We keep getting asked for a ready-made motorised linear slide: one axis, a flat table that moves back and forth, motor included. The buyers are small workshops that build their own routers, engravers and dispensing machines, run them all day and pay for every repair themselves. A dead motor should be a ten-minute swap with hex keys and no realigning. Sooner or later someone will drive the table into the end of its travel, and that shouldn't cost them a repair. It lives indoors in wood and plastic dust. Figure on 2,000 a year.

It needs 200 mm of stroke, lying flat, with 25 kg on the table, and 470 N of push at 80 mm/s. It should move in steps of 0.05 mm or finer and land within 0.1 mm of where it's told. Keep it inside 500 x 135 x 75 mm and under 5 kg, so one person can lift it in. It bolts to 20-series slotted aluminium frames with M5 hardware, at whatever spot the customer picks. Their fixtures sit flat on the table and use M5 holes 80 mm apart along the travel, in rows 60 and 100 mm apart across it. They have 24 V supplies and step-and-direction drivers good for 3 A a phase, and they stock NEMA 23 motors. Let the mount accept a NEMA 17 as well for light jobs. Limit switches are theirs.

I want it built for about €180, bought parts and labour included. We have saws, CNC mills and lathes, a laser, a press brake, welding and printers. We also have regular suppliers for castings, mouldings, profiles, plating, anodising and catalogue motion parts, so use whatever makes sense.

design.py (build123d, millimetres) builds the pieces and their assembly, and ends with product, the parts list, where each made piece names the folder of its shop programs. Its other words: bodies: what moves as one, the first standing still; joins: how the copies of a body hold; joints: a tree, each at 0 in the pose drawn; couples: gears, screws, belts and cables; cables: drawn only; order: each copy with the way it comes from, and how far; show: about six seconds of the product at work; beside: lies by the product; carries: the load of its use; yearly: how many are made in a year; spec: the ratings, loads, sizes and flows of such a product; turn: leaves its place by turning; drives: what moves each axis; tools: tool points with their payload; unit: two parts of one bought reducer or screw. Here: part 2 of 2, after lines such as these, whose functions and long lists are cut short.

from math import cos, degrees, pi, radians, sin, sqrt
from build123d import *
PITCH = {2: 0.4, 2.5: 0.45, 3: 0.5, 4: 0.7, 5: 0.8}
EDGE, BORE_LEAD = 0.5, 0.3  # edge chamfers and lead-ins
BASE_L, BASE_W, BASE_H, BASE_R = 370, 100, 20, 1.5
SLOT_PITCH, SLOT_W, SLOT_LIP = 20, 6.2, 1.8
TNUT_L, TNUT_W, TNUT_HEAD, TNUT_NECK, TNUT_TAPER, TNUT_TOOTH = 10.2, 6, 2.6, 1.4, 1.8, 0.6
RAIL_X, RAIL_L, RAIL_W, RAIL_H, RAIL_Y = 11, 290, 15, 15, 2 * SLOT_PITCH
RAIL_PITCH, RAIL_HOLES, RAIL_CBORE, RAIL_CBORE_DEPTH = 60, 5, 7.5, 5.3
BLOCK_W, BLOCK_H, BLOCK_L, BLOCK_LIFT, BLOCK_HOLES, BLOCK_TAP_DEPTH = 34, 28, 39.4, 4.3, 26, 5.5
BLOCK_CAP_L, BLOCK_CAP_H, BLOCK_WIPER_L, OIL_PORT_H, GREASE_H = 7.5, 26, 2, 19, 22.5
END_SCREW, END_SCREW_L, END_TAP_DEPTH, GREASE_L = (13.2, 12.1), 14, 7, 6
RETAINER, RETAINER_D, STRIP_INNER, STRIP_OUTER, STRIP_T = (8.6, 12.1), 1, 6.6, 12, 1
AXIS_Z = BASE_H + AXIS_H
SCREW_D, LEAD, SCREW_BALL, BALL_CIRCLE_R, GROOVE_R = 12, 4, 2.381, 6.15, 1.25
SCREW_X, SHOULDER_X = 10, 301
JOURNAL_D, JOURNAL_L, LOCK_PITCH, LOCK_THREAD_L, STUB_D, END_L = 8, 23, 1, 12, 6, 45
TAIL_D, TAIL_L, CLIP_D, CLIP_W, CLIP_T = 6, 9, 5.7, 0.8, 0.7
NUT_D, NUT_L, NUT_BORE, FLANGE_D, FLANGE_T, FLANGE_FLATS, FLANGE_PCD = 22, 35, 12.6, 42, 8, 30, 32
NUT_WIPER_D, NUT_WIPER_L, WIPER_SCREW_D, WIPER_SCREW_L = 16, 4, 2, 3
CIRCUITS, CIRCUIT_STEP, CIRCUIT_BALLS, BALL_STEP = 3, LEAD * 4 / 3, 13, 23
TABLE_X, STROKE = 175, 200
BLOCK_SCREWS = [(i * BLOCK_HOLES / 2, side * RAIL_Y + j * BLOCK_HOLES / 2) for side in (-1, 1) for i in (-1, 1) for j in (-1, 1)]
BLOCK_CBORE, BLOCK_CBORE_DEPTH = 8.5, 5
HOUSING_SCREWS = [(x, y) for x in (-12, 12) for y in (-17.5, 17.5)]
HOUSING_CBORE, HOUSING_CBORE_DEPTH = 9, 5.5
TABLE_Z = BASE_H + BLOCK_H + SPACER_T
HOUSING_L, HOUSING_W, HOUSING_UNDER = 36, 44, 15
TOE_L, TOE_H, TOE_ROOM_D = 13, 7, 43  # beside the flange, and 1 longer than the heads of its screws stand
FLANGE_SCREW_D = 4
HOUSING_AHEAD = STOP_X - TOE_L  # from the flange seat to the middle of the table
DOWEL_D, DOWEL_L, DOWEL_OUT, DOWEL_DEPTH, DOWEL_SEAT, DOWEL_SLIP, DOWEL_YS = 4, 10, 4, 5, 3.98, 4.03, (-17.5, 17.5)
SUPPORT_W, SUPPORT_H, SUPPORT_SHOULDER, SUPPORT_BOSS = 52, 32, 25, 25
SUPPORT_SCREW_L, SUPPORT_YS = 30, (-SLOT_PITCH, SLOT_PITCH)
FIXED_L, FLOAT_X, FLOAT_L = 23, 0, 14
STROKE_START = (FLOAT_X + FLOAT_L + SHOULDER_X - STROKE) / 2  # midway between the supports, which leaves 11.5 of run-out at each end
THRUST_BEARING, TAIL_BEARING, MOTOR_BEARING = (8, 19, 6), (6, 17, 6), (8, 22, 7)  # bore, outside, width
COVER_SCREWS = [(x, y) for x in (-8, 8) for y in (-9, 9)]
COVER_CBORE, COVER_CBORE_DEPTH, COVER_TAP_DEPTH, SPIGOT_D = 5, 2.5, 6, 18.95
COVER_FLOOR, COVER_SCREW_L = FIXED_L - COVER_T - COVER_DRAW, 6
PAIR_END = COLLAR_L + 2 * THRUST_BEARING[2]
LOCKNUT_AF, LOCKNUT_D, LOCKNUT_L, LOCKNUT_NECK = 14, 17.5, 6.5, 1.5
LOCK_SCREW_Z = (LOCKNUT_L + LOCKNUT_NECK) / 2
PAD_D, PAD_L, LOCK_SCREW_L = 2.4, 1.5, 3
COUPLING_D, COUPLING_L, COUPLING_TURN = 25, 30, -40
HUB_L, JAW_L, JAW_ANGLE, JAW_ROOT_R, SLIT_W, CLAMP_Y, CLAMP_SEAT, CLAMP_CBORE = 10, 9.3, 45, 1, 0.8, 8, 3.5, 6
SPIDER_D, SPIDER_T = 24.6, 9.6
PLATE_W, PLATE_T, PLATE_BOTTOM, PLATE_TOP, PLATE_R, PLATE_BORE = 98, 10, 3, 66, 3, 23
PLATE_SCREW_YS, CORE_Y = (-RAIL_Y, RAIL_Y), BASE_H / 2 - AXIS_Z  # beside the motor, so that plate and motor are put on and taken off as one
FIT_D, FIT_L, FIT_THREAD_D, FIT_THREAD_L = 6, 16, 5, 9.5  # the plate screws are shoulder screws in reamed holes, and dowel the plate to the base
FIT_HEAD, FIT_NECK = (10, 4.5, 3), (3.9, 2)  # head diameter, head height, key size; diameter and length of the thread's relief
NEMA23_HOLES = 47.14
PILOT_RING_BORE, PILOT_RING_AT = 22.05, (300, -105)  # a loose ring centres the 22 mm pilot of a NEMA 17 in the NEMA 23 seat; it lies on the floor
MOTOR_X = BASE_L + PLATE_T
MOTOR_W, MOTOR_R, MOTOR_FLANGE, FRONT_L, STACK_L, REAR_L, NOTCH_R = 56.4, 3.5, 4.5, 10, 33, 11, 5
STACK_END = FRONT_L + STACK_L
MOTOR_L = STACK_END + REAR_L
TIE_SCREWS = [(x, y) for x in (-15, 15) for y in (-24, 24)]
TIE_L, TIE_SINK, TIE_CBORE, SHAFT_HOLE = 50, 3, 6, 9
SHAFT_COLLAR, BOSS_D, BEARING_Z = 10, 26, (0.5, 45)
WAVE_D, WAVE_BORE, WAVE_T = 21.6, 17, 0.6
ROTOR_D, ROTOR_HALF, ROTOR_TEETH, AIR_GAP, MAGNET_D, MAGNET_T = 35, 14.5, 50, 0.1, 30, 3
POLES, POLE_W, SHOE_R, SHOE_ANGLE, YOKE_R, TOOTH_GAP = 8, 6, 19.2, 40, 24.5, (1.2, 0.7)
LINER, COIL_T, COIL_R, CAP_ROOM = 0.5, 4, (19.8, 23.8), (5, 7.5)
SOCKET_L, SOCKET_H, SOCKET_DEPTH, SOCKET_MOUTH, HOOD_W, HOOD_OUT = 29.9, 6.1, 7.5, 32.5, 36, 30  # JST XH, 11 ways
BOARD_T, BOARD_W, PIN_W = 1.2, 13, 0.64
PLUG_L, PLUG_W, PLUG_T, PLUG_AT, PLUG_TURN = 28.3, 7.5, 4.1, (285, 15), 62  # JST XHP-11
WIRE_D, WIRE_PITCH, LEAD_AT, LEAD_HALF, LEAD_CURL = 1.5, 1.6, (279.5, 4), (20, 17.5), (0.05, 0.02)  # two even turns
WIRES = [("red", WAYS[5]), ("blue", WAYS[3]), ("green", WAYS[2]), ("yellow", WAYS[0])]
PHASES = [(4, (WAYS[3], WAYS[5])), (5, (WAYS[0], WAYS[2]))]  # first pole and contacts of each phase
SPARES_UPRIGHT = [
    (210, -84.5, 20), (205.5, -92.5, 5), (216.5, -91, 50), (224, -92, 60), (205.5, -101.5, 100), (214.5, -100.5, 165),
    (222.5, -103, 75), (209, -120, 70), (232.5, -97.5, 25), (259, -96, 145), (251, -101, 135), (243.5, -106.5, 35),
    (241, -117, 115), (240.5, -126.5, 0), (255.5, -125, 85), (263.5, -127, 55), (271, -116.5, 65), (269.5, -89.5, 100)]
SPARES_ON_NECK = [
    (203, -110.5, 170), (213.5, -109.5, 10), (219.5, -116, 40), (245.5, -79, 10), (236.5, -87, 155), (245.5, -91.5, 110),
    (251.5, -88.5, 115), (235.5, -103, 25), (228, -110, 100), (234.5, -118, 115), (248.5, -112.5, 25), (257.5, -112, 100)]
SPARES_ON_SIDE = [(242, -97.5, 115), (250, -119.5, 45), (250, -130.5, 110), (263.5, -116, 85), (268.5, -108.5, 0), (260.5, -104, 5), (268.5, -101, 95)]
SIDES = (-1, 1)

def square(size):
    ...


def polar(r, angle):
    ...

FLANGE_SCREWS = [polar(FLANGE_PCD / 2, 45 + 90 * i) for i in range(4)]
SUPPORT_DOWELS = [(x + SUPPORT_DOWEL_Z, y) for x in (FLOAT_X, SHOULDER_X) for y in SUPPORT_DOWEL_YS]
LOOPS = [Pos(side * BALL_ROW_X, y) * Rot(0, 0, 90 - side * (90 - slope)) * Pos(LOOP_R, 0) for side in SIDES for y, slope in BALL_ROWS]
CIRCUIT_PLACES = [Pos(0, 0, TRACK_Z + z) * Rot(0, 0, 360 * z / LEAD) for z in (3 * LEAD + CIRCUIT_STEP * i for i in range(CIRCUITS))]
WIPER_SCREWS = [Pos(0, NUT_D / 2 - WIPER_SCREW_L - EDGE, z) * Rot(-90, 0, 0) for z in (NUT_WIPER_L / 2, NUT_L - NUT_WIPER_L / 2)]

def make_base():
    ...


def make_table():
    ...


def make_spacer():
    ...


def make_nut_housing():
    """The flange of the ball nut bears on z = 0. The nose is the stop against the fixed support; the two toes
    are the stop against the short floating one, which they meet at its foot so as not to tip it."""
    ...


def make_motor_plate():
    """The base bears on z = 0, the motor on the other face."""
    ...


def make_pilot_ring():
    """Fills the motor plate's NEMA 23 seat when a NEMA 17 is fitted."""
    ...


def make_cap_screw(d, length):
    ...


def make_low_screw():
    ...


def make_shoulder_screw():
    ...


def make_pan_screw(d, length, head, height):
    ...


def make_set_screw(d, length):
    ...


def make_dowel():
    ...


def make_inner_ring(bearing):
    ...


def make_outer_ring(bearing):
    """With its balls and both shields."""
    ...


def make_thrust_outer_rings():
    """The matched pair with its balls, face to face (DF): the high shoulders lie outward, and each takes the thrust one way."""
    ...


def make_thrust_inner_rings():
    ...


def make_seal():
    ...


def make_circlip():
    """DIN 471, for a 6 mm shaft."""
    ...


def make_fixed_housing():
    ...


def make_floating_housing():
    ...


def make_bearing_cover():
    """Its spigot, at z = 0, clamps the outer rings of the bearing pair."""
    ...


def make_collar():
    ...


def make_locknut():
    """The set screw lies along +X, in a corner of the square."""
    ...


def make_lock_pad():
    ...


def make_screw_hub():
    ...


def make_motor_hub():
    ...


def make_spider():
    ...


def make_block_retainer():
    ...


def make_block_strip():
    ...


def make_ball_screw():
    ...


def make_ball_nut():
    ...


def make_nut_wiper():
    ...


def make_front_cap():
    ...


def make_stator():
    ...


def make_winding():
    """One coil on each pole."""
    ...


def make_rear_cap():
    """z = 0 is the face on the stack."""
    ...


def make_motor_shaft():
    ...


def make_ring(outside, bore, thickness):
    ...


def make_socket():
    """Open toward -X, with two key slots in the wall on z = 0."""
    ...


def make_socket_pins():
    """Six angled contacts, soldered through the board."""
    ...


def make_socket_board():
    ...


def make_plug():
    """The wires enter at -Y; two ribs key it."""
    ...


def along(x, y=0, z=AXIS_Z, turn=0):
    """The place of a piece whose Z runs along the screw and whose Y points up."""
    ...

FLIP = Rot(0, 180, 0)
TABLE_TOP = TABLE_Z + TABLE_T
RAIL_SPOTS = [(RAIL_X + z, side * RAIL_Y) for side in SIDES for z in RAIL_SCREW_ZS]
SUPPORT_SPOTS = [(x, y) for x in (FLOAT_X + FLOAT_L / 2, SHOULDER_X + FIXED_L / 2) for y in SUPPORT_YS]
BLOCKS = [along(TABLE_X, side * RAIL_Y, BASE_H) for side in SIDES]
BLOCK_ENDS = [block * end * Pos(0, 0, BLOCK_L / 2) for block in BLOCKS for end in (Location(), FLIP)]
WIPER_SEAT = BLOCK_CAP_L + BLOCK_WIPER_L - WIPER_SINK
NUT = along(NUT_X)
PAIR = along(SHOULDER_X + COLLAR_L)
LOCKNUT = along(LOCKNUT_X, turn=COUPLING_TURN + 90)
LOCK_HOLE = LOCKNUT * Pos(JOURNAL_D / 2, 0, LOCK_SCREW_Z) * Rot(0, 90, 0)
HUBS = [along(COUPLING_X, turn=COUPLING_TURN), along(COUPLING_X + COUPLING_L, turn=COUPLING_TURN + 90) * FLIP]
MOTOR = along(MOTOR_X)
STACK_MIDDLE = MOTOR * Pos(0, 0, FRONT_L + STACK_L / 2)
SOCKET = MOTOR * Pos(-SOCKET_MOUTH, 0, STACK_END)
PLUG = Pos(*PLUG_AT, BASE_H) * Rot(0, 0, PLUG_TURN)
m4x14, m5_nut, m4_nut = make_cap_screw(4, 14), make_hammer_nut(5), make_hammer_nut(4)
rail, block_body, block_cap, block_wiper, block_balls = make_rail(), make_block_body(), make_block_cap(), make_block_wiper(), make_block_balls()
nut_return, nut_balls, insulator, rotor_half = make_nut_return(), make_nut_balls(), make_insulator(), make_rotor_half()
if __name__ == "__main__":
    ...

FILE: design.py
    assembly = Compound(children=[
        along(0, z=BASE_H / 2) * make_base(),  # Base-1
        *[along(RAIL_X, side * RAIL_Y, BASE_H) * rail for side in SIDES],  # Rail
        *[Pos(x, y, BASE_H + RAIL_H - RAIL_CBORE_DEPTH) * m4x14 for x, y in RAIL_SPOTS],  # Rail screw
        *[Pos(x, y, BASE_H - SLOT_LIP) * Rot(0, 0, 90) * m4_nut for x, y in RAIL_SPOTS],  # Hammer nut M4
        *[Pos(x, y, BASE_H - SLOT_LIP) * Rot(0, 0, 90) * m5_nut for x, y in SUPPORT_SPOTS],  # Hammer nut M5
        *[Pos(x, y, BASE_H + SUPPORT_SHOULDER) * make_low_screw() for x, y in SUPPORT_SPOTS],  # Support screw
        *[Pos(x, y, BASE_H - DOWEL_OUT) * make_dowel() for x, y in SUPPORT_DOWELS],  # Support dowel

        *[block * block_body for block in BLOCKS],  # Block body
        *[end * block_cap for end in BLOCK_ENDS],  # Block cap
        *[end * Pos(0, 0, BLOCK_CAP_L) * block_wiper for end in BLOCK_ENDS],  # Block wiper
        *[end * Pos(side * END_SCREW[0], END_SCREW[1], WIPER_SEAT) * make_pan_screw(2.5, END_SCREW_L, 4.6, 1.2) for end in BLOCK_ENDS for side in SIDES],  # Block end screw
        *[end * Pos(0, GREASE_H, WIPER_SEAT) * make_pan_screw(4, GREASE_L, 5.6, 1.2) for end in BLOCK_ENDS],  # Block grease plug
        *[block * loop * block_balls for block in BLOCKS for loop in LOOPS],  # Block balls
        *[block * Pos(side * RETAINER[0], RETAINER[1]) * make_block_retainer() for block in BLOCKS for side in SIDES],  # Block retainer
        *[block * Pos(side * (STRIP_INNER + STRIP_OUTER) / 2, BLOCK_LIFT) * make_block_strip() for block in BLOCKS for side in SIDES],  # Block bottom seal

        *[Pos(TABLE_X, side * RAIL_Y, BASE_H + BLOCK_H) * make_spacer() for side in SIDES],  # Spacer
        Pos(TABLE_X, 0, TABLE_Z) * make_table(),  # Table-1
        *[Pos(TABLE_X + x, y, TABLE_TOP - BLOCK_CBORE_DEPTH) * m4x14 for x, y in BLOCK_SCREWS],  # Block screw
        *[Pos(TABLE_X + x, y, TABLE_TOP - HOUSING_CBORE_DEPTH) * make_cap_screw(5, 12) for x, y in HOUSING_SCREWS],  # Housing screw
        NUT * Pos(0, 0, FLANGE_T) * make_nut_housing(),  # Nut housing-1
        *[Pos(TABLE_X, y, TABLE_Z + DOWEL_OUT - DOWEL_L) * make_dowel() for y in DOWEL_YS],  # Dowel
        *[NUT * Pos(x, y) * FLIP * make_cap_screw(FLANGE_SCREW_D, 16) for x, y in FLANGE_SCREWS],  # Flange screw

        along(SCREW_X) * make_ball_screw(),  # Ball screw-1
        NUT * make_ball_nut(),  # Ball nut-1
        *[NUT * place * nut_return for place in CIRCUIT_PLACES],  # Nut return
        *[NUT * place * nut_balls for place in CIRCUIT_PLACES],  # Nut balls
        *[NUT * Pos(0, 0, z) * make_nut_wiper() for z in (0, NUT_L - NUT_WIPER_L)],  # Nut wiper
        *[NUT * place * Pos(0, 0, WIPER_SCREW_L) * make_set_screw(WIPER_SCREW_D, WIPER_SCREW_L) for place in WIPER_SCREWS],  # Nut wiper screw

        along(SHOULDER_X) * make_fixed_housing(),  # Fixed housing-1
        along(SHOULDER_X) * make_seal(),  # Shaft seal-1
        PAIR * make_thrust_outer_rings(),  # Thrust bearing outer-1
        PAIR * make_thrust_inner_rings(),  # Thrust bearing inner-1
        along(SHOULDER_X + PAIR_END) * make_bearing_cover(),  # Bearing cover-1
        *[along(SHOULDER_X + FIXED_L - COVER_CBORE_DEPTH) * Pos(x, y) * make_cap_screw(2.5, COVER_SCREW_L) for x, y in COVER_SCREWS],  # Cover screw
        *[along(SHOULDER_X + x) * make_collar() for x in (0, PAIR_END)],  # Collar
        LOCKNUT * make_locknut(),  # Locknut-1
        LOCK_HOLE * make_lock_pad(),  # Lock pad-1
        LOCK_HOLE * Pos(0, 0, PAD_L + LOCK_SCREW_L) * make_set_screw(3, LOCK_SCREW_L),  # Lock screw-1

        along(FLOAT_X) * make_floating_housing(),  # Floating housing-1
        along(SCREW_X - TAIL_BEARING[2]) * make_outer_ring(TAIL_BEARING),  # Tail bearing outer-1
        along(SCREW_X - TAIL_BEARING[2]) * make_inner_ring(TAIL_BEARING),  # Tail bearing inner-1
        along(SCREW_X - TAIL_BEARING[2] - (CLIP_W + CLIP_T) / 2) * make_circlip(),  # Circlip-1

        HUBS[0] * make_screw_hub(),  # Screw hub-1
        HUBS[0] * Pos(0, 0, (COUPLING_L - SPIDER_T) / 2) * Rot(0, 0, 45) * make_spider(),  # Spider-1
        HUBS[1] * make_motor_hub(),  # Motor hub-1
        *[hub * Pos(-CLAMP_SEAT, CLAMP_Y, HUB_L / 2) * Rot(0, -90, 0) * make_cap_screw(3, 10) for hub in HUBS],  # Clamp screw

        along(BASE_L) * make_motor_plate(),  # Motor plate-1
        *[along(MOTOR_X, y, BASE_H / 2) * make_shoulder_screw() for y in PLATE_SCREW_YS],  # Plate screw
        *[MOTOR * Pos(x, y, MOTOR_FLANGE) * make_cap_screw(5, 14) for x, y in square(NEMA23_HOLES)],  # Motor screw

        MOTOR * make_front_cap(),  # Motor front cap-1
        MOTOR * Pos(0, 0, FRONT_L) * make_stator(),  # Motor stator-1
        *[STACK_MIDDLE * end * insulator for end in (Location(), FLIP)],  # Motor insulator
        STACK_MIDDLE * make_winding(),  # Motor winding-1
        MOTOR * Pos(0, 0, STACK_END) * make_rear_cap(),  # Motor rear cap-1
        *[MOTOR * Pos(x, y, MOTOR_L - TIE_SINK) * make_pan_screw(3, TIE_L, 5.6, 2.4) for x, y in TIE_SCREWS],  # Motor tie screw
        MOTOR * make_motor_shaft(),  # Motor shaft-1
        *[STACK_MIDDLE * end * Pos(0, 0, MAGNET_T / 2) * rotor_half for end in (Location(), FLIP * Rot(0, 0, 180 / ROTOR_TEETH))],  # Motor rotor half
        STACK_MIDDLE * Pos(0, 0, -MAGNET_T / 2) * make_ring(MAGNET_D, SHAFT_COLLAR, MAGNET_T),  # Motor magnet-1
        *[MOTOR * Pos(0, 0, z) * make_outer_ring(MOTOR_BEARING) for z in BEARING_Z],  # Motor bearing outer
        *[MOTOR * Pos(0, 0, z) * make_inner_ring(MOTOR_BEARING) for z in BEARING_Z],  # Motor bearing inner
        MOTOR * Pos(0, 0, BEARING_Z[1] + MOTOR_BEARING[2]) * make_ring(WAVE_D, WAVE_BORE, WAVE_T),  # Motor wave washer-1
        SOCKET * make_socket(),  # Motor socket-1
        SOCKET * make_socket_pins(),  # Motor socket pins-1
        SOCKET * make_socket_board(),  # Motor board-1

        PLUG * make_plug(),  # Lead plug-1
        Pos(*PILOT_RING_AT) * make_pilot_ring(),  # Pilot ring-1
        *[Pos(x, y, TNUT_HEAD) * Rot(0, 0, turn) * m5_nut for x, y, turn in SPARES_UPRIGHT],  # Spare hammer nut
        *[Pos(x, y, TNUT_NECK) * Rot(0, 0, turn) * FLIP * m5_nut for x, y, turn in SPARES_ON_NECK],  # Spare hammer nut
        *[Pos(x, y, TNUT_W / 2) * Rot(0, 0, turn) * Rot(90, 0, 0) * Pos(0, 0, (TNUT_HEAD - TNUT_NECK) / 2) * m5_nut for x, y, turn in SPARES_ON_SIDE],  # Spare hammer nut
    ])


# ================================================================ Product

def copies(name, first, last=None):
    """Name-1 to Name-first, or Name-first to Name-last."""
    return [f"{name}-{i}" for i in (range(first, last + 1) if last else range(1, first + 1))]


def made(folder, material, finish):
    return {"folder": folder, "material": material, "finish": finish}


def bought(name, material, finish, **more):
    return {"bought": name, "material": material, "finish": finish, **more}


def cap_screw(size):
    return {"bought": f"ISO4762 {size}", "finish": "blackened steel"}


def thread(male, d, pitch, start, end):
    return {"male": male, "d": d, "pitch": pitch, "from": list(start), "to": list(end)}


def hammer_nut(d):
    return bought(f"hammer nut M{d} for 20-series slots", "steel", "nickel steel", threads=[thread(False, d, PITCH[d], (0, 0, TNUT_NECK), (0, 0, -TNUT_HEAD))])


def clamp_hub():
    return bought(COUPLING, ALU, "aluminium", threads=[thread(False, 3, PITCH[3], (SLIT_W / 2, CLAMP_Y, HUB_L / 2), (sqrt((COUPLING_D / 2) ** 2 - CLAMP_Y ** 2), CLAMP_Y, HUB_L / 2))])


def pointing(place, way=(0, 0, 1)):
    return list((place * Pos(*way)).position - place.position)


def cable_point(place, way=(0, 0, 1)):
    return ["frame", list(place.position), pointing(place, way)]


def coil_spot(angle, inset, lift):
    """A point of the lead's coil, which lies on the base in front of the screw and curls up behind it."""
    (x, y), (half_x, half_y), (rise, curl) = LEAD_AT, LEAD_HALF, LEAD_CURL
    c, s = polar(1, angle)
    run = half_y + (half_y - inset) * s
    square_to_coil = Vector(0, -rise - 2 * curl * run, 1).normalized()
    return Vector(x + (half_x - inset) * c, y - half_y + run, BASE_H + WIRE_D / 2 + rise * run + curl * run ** 2) + square_to_coil * lift


def lead_wire(index, way):
    """From its way in the plug, twice round the coil; index counts the wires from the outside."""
    def spot(angle):
        return coil_spot(angle, WIRE_PITCH * index, WIRE_PITCH * max(-90 - angle, 0) / 360)
    mouth = cable_point(PLUG * Pos(way, -PLUG_W / 4, PLUG_T / 2), (0, -1, 0))
    return [mouth, *(["frame", list(spot(angle)), list((spot(angle - 1) - spot(angle + 1)).normalized())] for angle in range(-30 - 15 * index, -781, -30))]


def crown(pole, lift=0):
    """On the rear end of a motor coil; the wire runs on toward the next pole."""
    return cable_point(MOTOR * Rot(0, 0, 360 * pole / POLES) * Pos(sum(COIL_R) / 2, 0, STACK_END + LINER + COIL_T + lift), (0, 1, 0))


def phase_wires(first, ways):
    """Every second coil in series, and both ends to their pads on the socket board."""
    poles = range(first, first + POLES, 2)
    pads = [cable_point(MOTOR * Pos(BOARD_W - HOOD_OUT - 1, way, STACK_END + SOCKET_H), (0, 0, 1)) for way in ways]
    jumpers = [[crown(pole), crown(pole + 1, 0.8), crown(pole + 2)] for pole in poles[:-1]]
    return [*jumpers, *([[*crown(pole)[:2], MOTOR_END], pad] for pole, pad in zip((poles[0], poles[-1]), pads))]


GUIDE = "linear guide HGR15 x 290 with HGH15CA block"
BALL_SCREW = "ball screw SFU1204 x 345, C7, with flanged nut"
STEPPER = "stepper motor 23HS5628, NEMA 23, shaft 8 x 21, 24 V, 2.8 A, 1.2 N m"
FIXED = "support unit EK08, sealed, with matched and preloaded DF pair of angular contact bearings 719/8, bolt holes 40 apart, dowel holes"
FLOATING = "support unit EF08, bolt holes 40 apart, dowel holes"
LOCK = "locknut M8 x 1 with brass pad, as supplied with the EK08"
TAIL = "ball bearing 606ZZ, 6 x 17 x 6"  # it and its circlip come with the EF08
COUPLING = "jaw coupling D25 L30, clamp hubs bored 6 and 8, spider 98 Shore A"
ALU, BLACK_ALU, MOTOR_BLACK = "aluminium 6061-T6", "#343437 anodised aluminium", "#2e2e30 paint"
SCREW_END = SHOULDER_X - SCREW_X + JOURNAL_L
COIL_CLEAR_X = LEAD_AT[0] - LEAD_HALF[0] - WIRE_D - (HOUSING_L - HOUSING_AHEAD)  # as far as the table goes until the coiled lead is lifted off

GUIDE_PARTS = {"Block body": 1, "Block cap": 2, "Block wiper": 2, "Block end screw": 4, "Block grease plug": 2, "Block balls": 4, "Block retainer": 2, "Block bottom seal": 2}
BLOCK_COPIES = [[copy for name, n in GUIDE_PARTS.items() for copy in copies(name, i * n + 1, i * n + n)] for i in range(2)]
NUT_COPIES = ["Ball nut-1", *copies("Nut return", CIRCUITS), *copies("Nut balls", CIRCUITS), *copies("Nut wiper", 2), *copies("Nut wiper screw", 2)]
ROTOR_COPIES = ["Motor shaft-1", *copies("Motor rotor half", 2), "Motor magnet-1", *copies("Motor bearing inner", 2)]
CASE_COPIES = ["Motor front cap-1", "Motor stator-1", *copies("Motor insulator", 2), "Motor winding-1", "Motor rear cap-1", *copies("Motor tie screw", 4),
               *copies("Motor bearing outer", 2), "Motor wave washer-1", "Motor socket-1", "Motor socket pins-1", "Motor board-1"]
FIXED_COPIES = ["Fixed housing-1", "Shaft seal-1", "Thrust bearing outer-1", "Thrust bearing inner-1", "Bearing cover-1", *copies("Cover screw", 4)]
RAIL_SETS = [(i + 1, i * RAIL_HOLES + 1, (i + 1) * RAIL_HOLES) for i in range(2)]  # each rail, with the first and the last of its screws
SPARES = ["Pilot ring-1", *copies("Spare hammer nut", len(SPARES_UPRIGHT + SPARES_ON_NECK + SPARES_ON_SIDE))]
ABOVE, BELOW, MOTOR_END, FAR_END = [0, 0, 1], [0, 0, -1], [1, 0, 0], [-1, 0, 0]

product = {
    "name": "Ball screw linear slide, 200 mm stroke",
    "yearly": 2000,
    "pieces": {
        "Base": made("base", "aluminium 6063-T6", "aluminium"),
        "Table": made("table", ALU, BLACK_ALU),
        "Spacer": made("spacer", ALU, BLACK_ALU),
        "Nut housing": made("nut_housing", ALU, BLACK_ALU),
        "Motor plate": made("motor_plate", ALU, BLACK_ALU),
        "Pilot ring": made("pilot_ring", ALU, BLACK_ALU),

        "Rail": bought(GUIDE, "steel", "steel"),
        "Block body": bought(GUIDE, "steel", "#4a4a4c paint", threads=[
            *[thread(False, 4, PITCH[4], (x, BLOCK_H, z), (x, BLOCK_H - BLOCK_TAP_DEPTH, z)) for x, z in square(BLOCK_HOLES)],
            *[thread(False, 2.5, PITCH[2.5], (side * END_SCREW[0], END_SCREW[1], end * BLOCK_L / 2), (side * END_SCREW[0], END_SCREW[1], end * (BLOCK_L / 2 - END_TAP_DEPTH))) for side in SIDES for end in SIDES]]),
        "Block cap": bought(GUIDE, "acetal (POM)", "black plastic", threads=[thread(False, 4, PITCH[4], (0, GREASE_H, BLOCK_CAP_L), (0, GREASE_H, 0))]),
        "Block wiper": bought(GUIDE, "rubber NBR", "#d8282c plastic"),
        "Block end screw": bought(GUIDE, "steel", "blackened steel", threads=[thread(True, 2.5, PITCH[2.5], (0, 0, 0), (0, 0, -END_SCREW_L))]),
        "Block grease plug": bought(GUIDE, "steel", "blackened steel", threads=[thread(True, 4, PITCH[4], (0, 0, 0), (0, 0, -GREASE_L))]),
        "Block balls": bought(GUIDE, "steel", "chrome"),
        "Block retainer": bought(GUIDE, "steel", "steel"),
        "Block bottom seal": bought(GUIDE, "acetal (POM)", "black plastic"),

        "Ball screw": bought(BALL_SCREW, "steel", "chrome", threads=[thread(True, JOURNAL_D, LOCK_PITCH, (0, 0, SCREW_END), (0, 0, SCREW_END + LOCK_THREAD_L))]),
        "Ball nut": bought(BALL_SCREW, "steel", "steel", threads=[thread(False, WIPER_SCREW_D, PITCH[2], place.position, (place * Pos(0, 0, WIPER_SCREW_L + EDGE)).position) for place in WIPER_SCREWS]),
        "Nut return": bought(BALL_SCREW, "acetal (POM)", "white plastic"),
        "Nut balls": bought(BALL_SCREW, "steel", "chrome"),
        "Nut wiper": bought(BALL_SCREW, "acetal (POM)", "white plastic"),
        "Nut wiper screw": bought(BALL_SCREW, "steel", "blackened steel", threads=[thread(True, WIPER_SCREW_D, PITCH[2], (0, 0, 0), (0, 0, -WIPER_SCREW_L))]),

        "Motor front cap": bought(STEPPER, "aluminium A380", MOTOR_BLACK, threads=[thread(False, 3, PITCH[3], (x, y, FRONT_L), (x, y, 0)) for x, y in TIE_SCREWS]),
        "Motor stator": bought(STEPPER, "steel", MOTOR_BLACK),
        "Motor insulator": bought(STEPPER, "PA6", "white plastic"),
        "Motor winding": bought(STEPPER, "copper", "copper", grams=75),
        "Motor rear cap": bought(STEPPER, "aluminium A380", MOTOR_BLACK),
        "Motor tie screw": bought(STEPPER, "steel", "zinc steel", threads=[thread(True, 3, PITCH[3], (0, 0, FRONT_L - TIE_L), (0, 0, -TIE_L))]),
        "Motor shaft": bought(STEPPER, "steel", "steel"),
        "Motor rotor half": bought(STEPPER, "steel", "steel"),
        "Motor magnet": bought(STEPPER, "NdFeB", "nickel steel", grams=14),
        "Motor bearing outer": bought(STEPPER, "steel", "steel"),
        "Motor bearing inner": bought(STEPPER, "steel", "steel"),
        "Motor wave washer": bought(STEPPER, "steel", "blackened steel"),
        "Motor socket": bought(STEPPER, "PA6", "white plastic"),
        "Motor socket pins": bought(STEPPER, "brass", "tin"),
        "Motor board": bought(STEPPER, "FR4", "green plastic"),
        "Lead plug": bought("plug JST XHP-11, 3 A", "PA6", "white plastic"),

        "Fixed housing": bought(FIXED, "steel", "blackened steel", threads=[thread(False, 2.5, PITCH[2.5], (x, y, COVER_FLOOR), (x, y, COVER_FLOOR - COVER_TAP_DEPTH)) for x, y in COVER_SCREWS]),
        "Shaft seal": bought(FIXED, "rubber NBR", "black rubber"),
        "Thrust bearing outer": bought(FIXED, "steel", "steel"),
        "Thrust bearing inner": bought(FIXED, "steel", "steel"),
        "Bearing cover": bought(FIXED, "steel", "blackened steel"),
        "Cover screw": bought(FIXED, "steel", "blackened steel", threads=[thread(True, 2.5, PITCH[2.5], (0, 0, 0), (0, 0, -COVER_SCREW_L))]),
        "Collar": bought("collar 8 x 12 x 6, as supplied with the EK08", "steel", "blackened steel"),
        "Locknut": bought(LOCK, "steel", "blackened steel", threads=[
            thread(False, JOURNAL_D, LOCK_PITCH, (0, 0, 0), (0, 0, LOCKNUT_L)),
            thread(False, 3, PITCH[3], (LOCKNUT_D / 2, 0, LOCK_SCREW_Z), (JOURNAL_D / 2, 0, LOCK_SCREW_Z))]),
        "Lock pad": bought(LOCK, "brass", "brass"),
        "Floating housing": bought(FLOATING, "steel", "blackened steel"),
        "Tail bearing outer": bought(TAIL, "steel", "steel"),
        "Tail bearing inner": bought(TAIL, "steel", "steel"),

        "Screw hub": clamp_hub(),
        "Motor hub": clamp_hub(),
        "Spider": bought(COUPLING, "TPU", "#d8423a plastic"),

        "Circlip": bought("circlip DIN 471, 6 x 0.7", "spring steel", "blackened steel", flexible=True),
        "Dowel": {"bought": "ISO2338 4x10"},
        "Support dowel": {"bought": "ISO2338 4x10"},
        "Lock screw": {"bought": "ISO4026 M3x3", "finish": "blackened steel"},
        "Rail screw": cap_screw("M4x14"),
        "Block screw": cap_screw("M4x14"),
        "Flange screw": cap_screw("M4x16"),
        "Housing screw": cap_screw("M5x12"),
        "Support screw": bought("low-profile socket screw M5 x 30", "steel", "blackened steel", threads=[thread(True, 5, PITCH[5], (0, 0, 0), (0, 0, -SUPPORT_SCREW_L))]),
        "Clamp screw": cap_screw("M3x10"),
        "Plate screw": bought("shoulder screw 6 x 16, M5, ISO 7379", "steel", "blackened steel", threads=[
            thread(True, FIT_THREAD_D, PITCH[FIT_THREAD_D], (0, 0, -FIT_L - FIT_NECK[1]), (0, 0, -FIT_L - FIT_THREAD_L))]),
        "Motor screw": cap_screw("M5x14"),
        "Hammer nut M4": hammer_nut(4),
        "Hammer nut M5": hammer_nut(5),
        "Spare hammer nut": hammer_nut(5),
    },
    "bodies": {
        "frame": ["Base-1"],
        "table": ["Table-1", *copies("Spacer", 2), "Nut housing-1", *copies("Dowel", 2), *copies("Block screw", 8), *copies("Housing screw", 4), *copies("Flange screw", 4),
                  *BLOCK_COPIES[0], *BLOCK_COPIES[1], *NUT_COPIES],
        "spindle": ["Ball screw-1", *copies("Collar", 2), "Thrust bearing inner-1", "Locknut-1", "Lock pad-1", "Lock screw-1", "Tail bearing inner-1", "Circlip-1",
                    "Screw hub-1", "Spider-1", "Motor hub-1", *copies("Clamp screw", 2), *ROTOR_COPIES],
    },
    "joins": [
        *[[dowel, "Nut housing-1", "press"] for dowel in copies("Dowel", 2)],
        *[[dowel, "Floating housing-1", "press"] for dowel in copies("Support dowel", 2)],
        *[[dowel, "Fixed housing-1", "press"] for dowel in copies("Support dowel", 3, 4)],
        ["Screw hub-1", "Ball screw-1", "clamp"],
        ["Motor hub-1", "Motor shaft-1", "clamp"],
        ["Circlip-1", "Ball screw-1", "snap"],
        ["Lead plug-1", "Base-1", "rests"],
    ],
    "joints": [
        {"name": "travel", "type": "slide", "on": "frame", "moves": "table", "at": [TABLE_X, 0, AXIS_Z], "axis": [1, 0, 0], "range": [STROKE_START - TABLE_X, STROKE_START + STROKE - TABLE_X]},
        {"name": "spindle", "type": "hinge", "on": "frame", "moves": "spindle", "at": [SHOULDER_X, 0, AXIS_Z], "axis": [1, 0, 0]},
    ],
    "couples": [{"follows": "spindle", "drive": "travel", "ratio": -360 / LEAD, "between": ["Ball screw-1", "Ball nut-1"], "unit": True}],
    # Thrust is 2 pi x 0.9 x torque / lead: 0.33 N m at 1200 rpm gives 470 N, and the holding torque of 1.2 N m gives 1690 N in a stall.
    # Both stops bear that stall. The toes meet the floating support 4.8 above its seat and pull 580 N at each of its hammer nuts; the screw
    # pulls 1250 N at each of the fixed support's. Each nut is preloaded to 2000 N, and the dowels take the shear.
    # The stops are rigid, and are met at a crawl only: the user's limit switches, at the ends of the stroke, brake from 80 mm/s within 6.4 mm.
    "drives": [{"joint": "travel", "by": ["Motor stator-1", "Motor shaft-1"], "rated": 470, "peak": 1690, "speed": 80, "brake": False}],
    "tools": [{"on": "Table-1", "at": [TABLE_X, 0, TABLE_TOP], "payload_kg": 25}],
    "carries": [{"on": ["Table-1"], "newtons": 250}],
    # One supply rail: 24 V, 2.8 A a phase, from the user's step and direction driver, whose supply the user's stop button cuts.
    # Phase A (red, blue) and phase B (green, yellow) run from the driver through the lead and its keyed plug to the motor's socket,
    # and over the socket board to the coils. AWG 22 wires and XH contacts bear 3 A. There is no brake, encoder, sensor or fan.
    # The lead is delivered coiled on the base, at the end of the stroke, and no current flows as drawn: the motor runs only once the user
    # has lifted it off, plugged it in and wired it to the driver.
    "cables": [
        *[{"d": WIRE_D, "finish": f"{colour} plastic", "through": lead_wire(i, way)} for i, (colour, way) in enumerate(WIRES)],
        *[{"d": 0.5, "finish": "copper", "through": wire} for phase in PHASES for wire in phase_wires(*phase)],
    ],
    # Each screw has medium thread lock and is tightened at its own step, to these N m: M3 1.5, M4 2.5, M5 4; in hammer nuts M4 1.5 and M5 2;
    # the M8 x 1 locknut 2.5 and its set screw 0.6. The locknut only clamps the inner rings: the preload is ground into the matched pair.
    "order": [
        {"put": ["Base-1"]},
        # Each rail slides in with its nuts started on its screws. It is pushed against a ground setting bar, which stands on pins in the
        # four dowel holes of the supports, and its screws are tightened; then the bar is lifted off.
        *[step for rail, first, last in RAIL_SETS for step in (
            {"group": f"rail {rail}", "steps": [
                {"put": [f"Rail-{rail}"]},
                {"put": copies("Rail screw", first, last), "from": ABOVE, "travel": 30},
                {"put": copies("Hammer nut M4", first, last), "from": BELOW, "travel": 10},
            ]},
            {"put": [f"@rail {rail}"], "from": FAR_END, "travel": RAIL_X + RAIL_L + 10})],
        *[{"put": block, "from": FAR_END, "travel": 210} for block in BLOCK_COPIES],
        *[{"put": [f"Hammer nut M5-{i + 1}"], "turn": {"at": [x, y, BASE_H], "axis": ABOVE, "angle": 90}, "from": ABOVE, "travel": 10} for i, (x, y) in enumerate(SUPPORT_SPOTS)],
        {"group": "fixed support", "steps": [
            {"put": FIXED_COPIES},
            {"put": copies("Support dowel", 3, 4), "from": BELOW, "travel": 12},
        ]},
        {"group": "floating support", "steps": [
            {"put": ["Floating housing-1"]},
            {"put": copies("Support dowel", 2), "from": BELOW, "travel": 12},
        ]},
        {"group": "nut housing", "steps": [
            {"put": ["Nut housing-1"]},
            {"put": copies("Dowel", 2), "from": ABOVE, "travel": 12},
        ]},
        {"group": "spindle", "steps": [
            {"put": ["Ball screw-1", *NUT_COPIES]},
            {"put": ["@nut housing"], "from": MOTOR_END, "travel": 200},
            {"put": copies("Flange screw", 4), "from": FAR_END, "travel": 20},  # the bore centres the nut, so these are tightened now, from the open tail end
            {"put": ["Collar-1"], "from": MOTOR_END, "travel": 50},
            {"put": ["@fixed support"], "from": MOTOR_END, "travel": 50},
            {"put": ["Collar-2"], "from": MOTOR_END, "travel": 30},
            {"put": ["Locknut-1", "Lock pad-1"], "from": MOTOR_END, "travel": 25},
            {"put": ["Lock screw-1"], "from": pointing(LOCK_HOLE), "travel": 10},
            {"put": ["Tail bearing outer-1", "Tail bearing inner-1"], "from": FAR_END, "travel": 12},
            {"put": ["Circlip-1"], "from": FAR_END, "travel": 6},
            {"put": ["@floating support"], "from": FAR_END, "travel": 16},
        ]},
        {"put": ["@spindle"], "from": ABOVE, "travel": 50},
        {"put": copies("Support screw", 4), "from": ABOVE, "travel": 30},
        {"put": copies("Spacer", 2), "from": ABOVE, "travel": 20},
        {"put": ["Table-1"], "from": ABOVE, "travel": 20},
        {"put": copies("Housing screw", 4), "from": ABOVE, "travel": 20},
        {"put": copies("Block screw", 8), "from": ABOVE, "travel": 20},  # last, so that the nut has centred the table on the blocks
        {"put": ["Screw hub-1", "Spider-1", "Motor hub-1"], "from": MOTOR_END, "travel": 20},
        {"group": "motor", "steps": [
            {"put": [*CASE_COPIES, *ROTOR_COPIES]},
            {"put": ["Motor plate-1"], "from": FAR_END, "travel": 30},
            {"put": copies("Motor screw", 4), "from": MOTOR_END, "travel": 70},
        ]},
        {"put": ["@motor"], "from": MOTOR_END, "travel": 30},
        {"put": copies("Plate screw", 2), "from": MOTOR_END, "travel": 30},
        *[{"put": [f"Clamp screw-{i + 1}"], "from": pointing(hub, (-1, 0, 0)), "travel": 20} for i, hub in enumerate(HUBS)],
        {"put": ["Lead plug-1"], "turn": {"at": [*PLUG_AT, BASE_H], "axis": ABOVE, "angle": -PLUG_TURN}, "from": ABOVE, "travel": 40},
        *[{"put": [spare], "from": ABOVE, "travel": 10} for spare in SPARES],
    ],
    "beside": SPARES,
    "show": [
        {"move": {"travel": STROKE_START - TABLE_X}, "seconds": 2},
        {"move": {"travel": COIL_CLEAR_X - TABLE_X}, "seconds": 3},
        {"move": {"travel": 0}, "seconds": 1.2},
    ],
    "spec": {
        "size": [MOTOR_X + MOTOR_L - FLOAT_X, None, PLATE_TOP],
        "grams": 4000,
        "volts": 24,
        "mates": [["Motor plate-1", "NEMA 23"]],
        "loads": [
            {"on": "Table-1", "newtons": 470, "way": [1, 0, 0], "at": [TABLE_X, 0, TABLE_TOP]},
            {"on": "Floating housing-1", "newtons": 1690, "way": FAR_END, "at": [FLOAT_X + FLOAT_L, 0, AXIS_Z - HOUSING_UNDER + TOE_H / 2]},
            {"on": "Fixed housing-1", "newtons": 1690, "way": MOTOR_END, "at": [SHOULDER_X, 0, AXIS_Z]},
        ],
    },
}
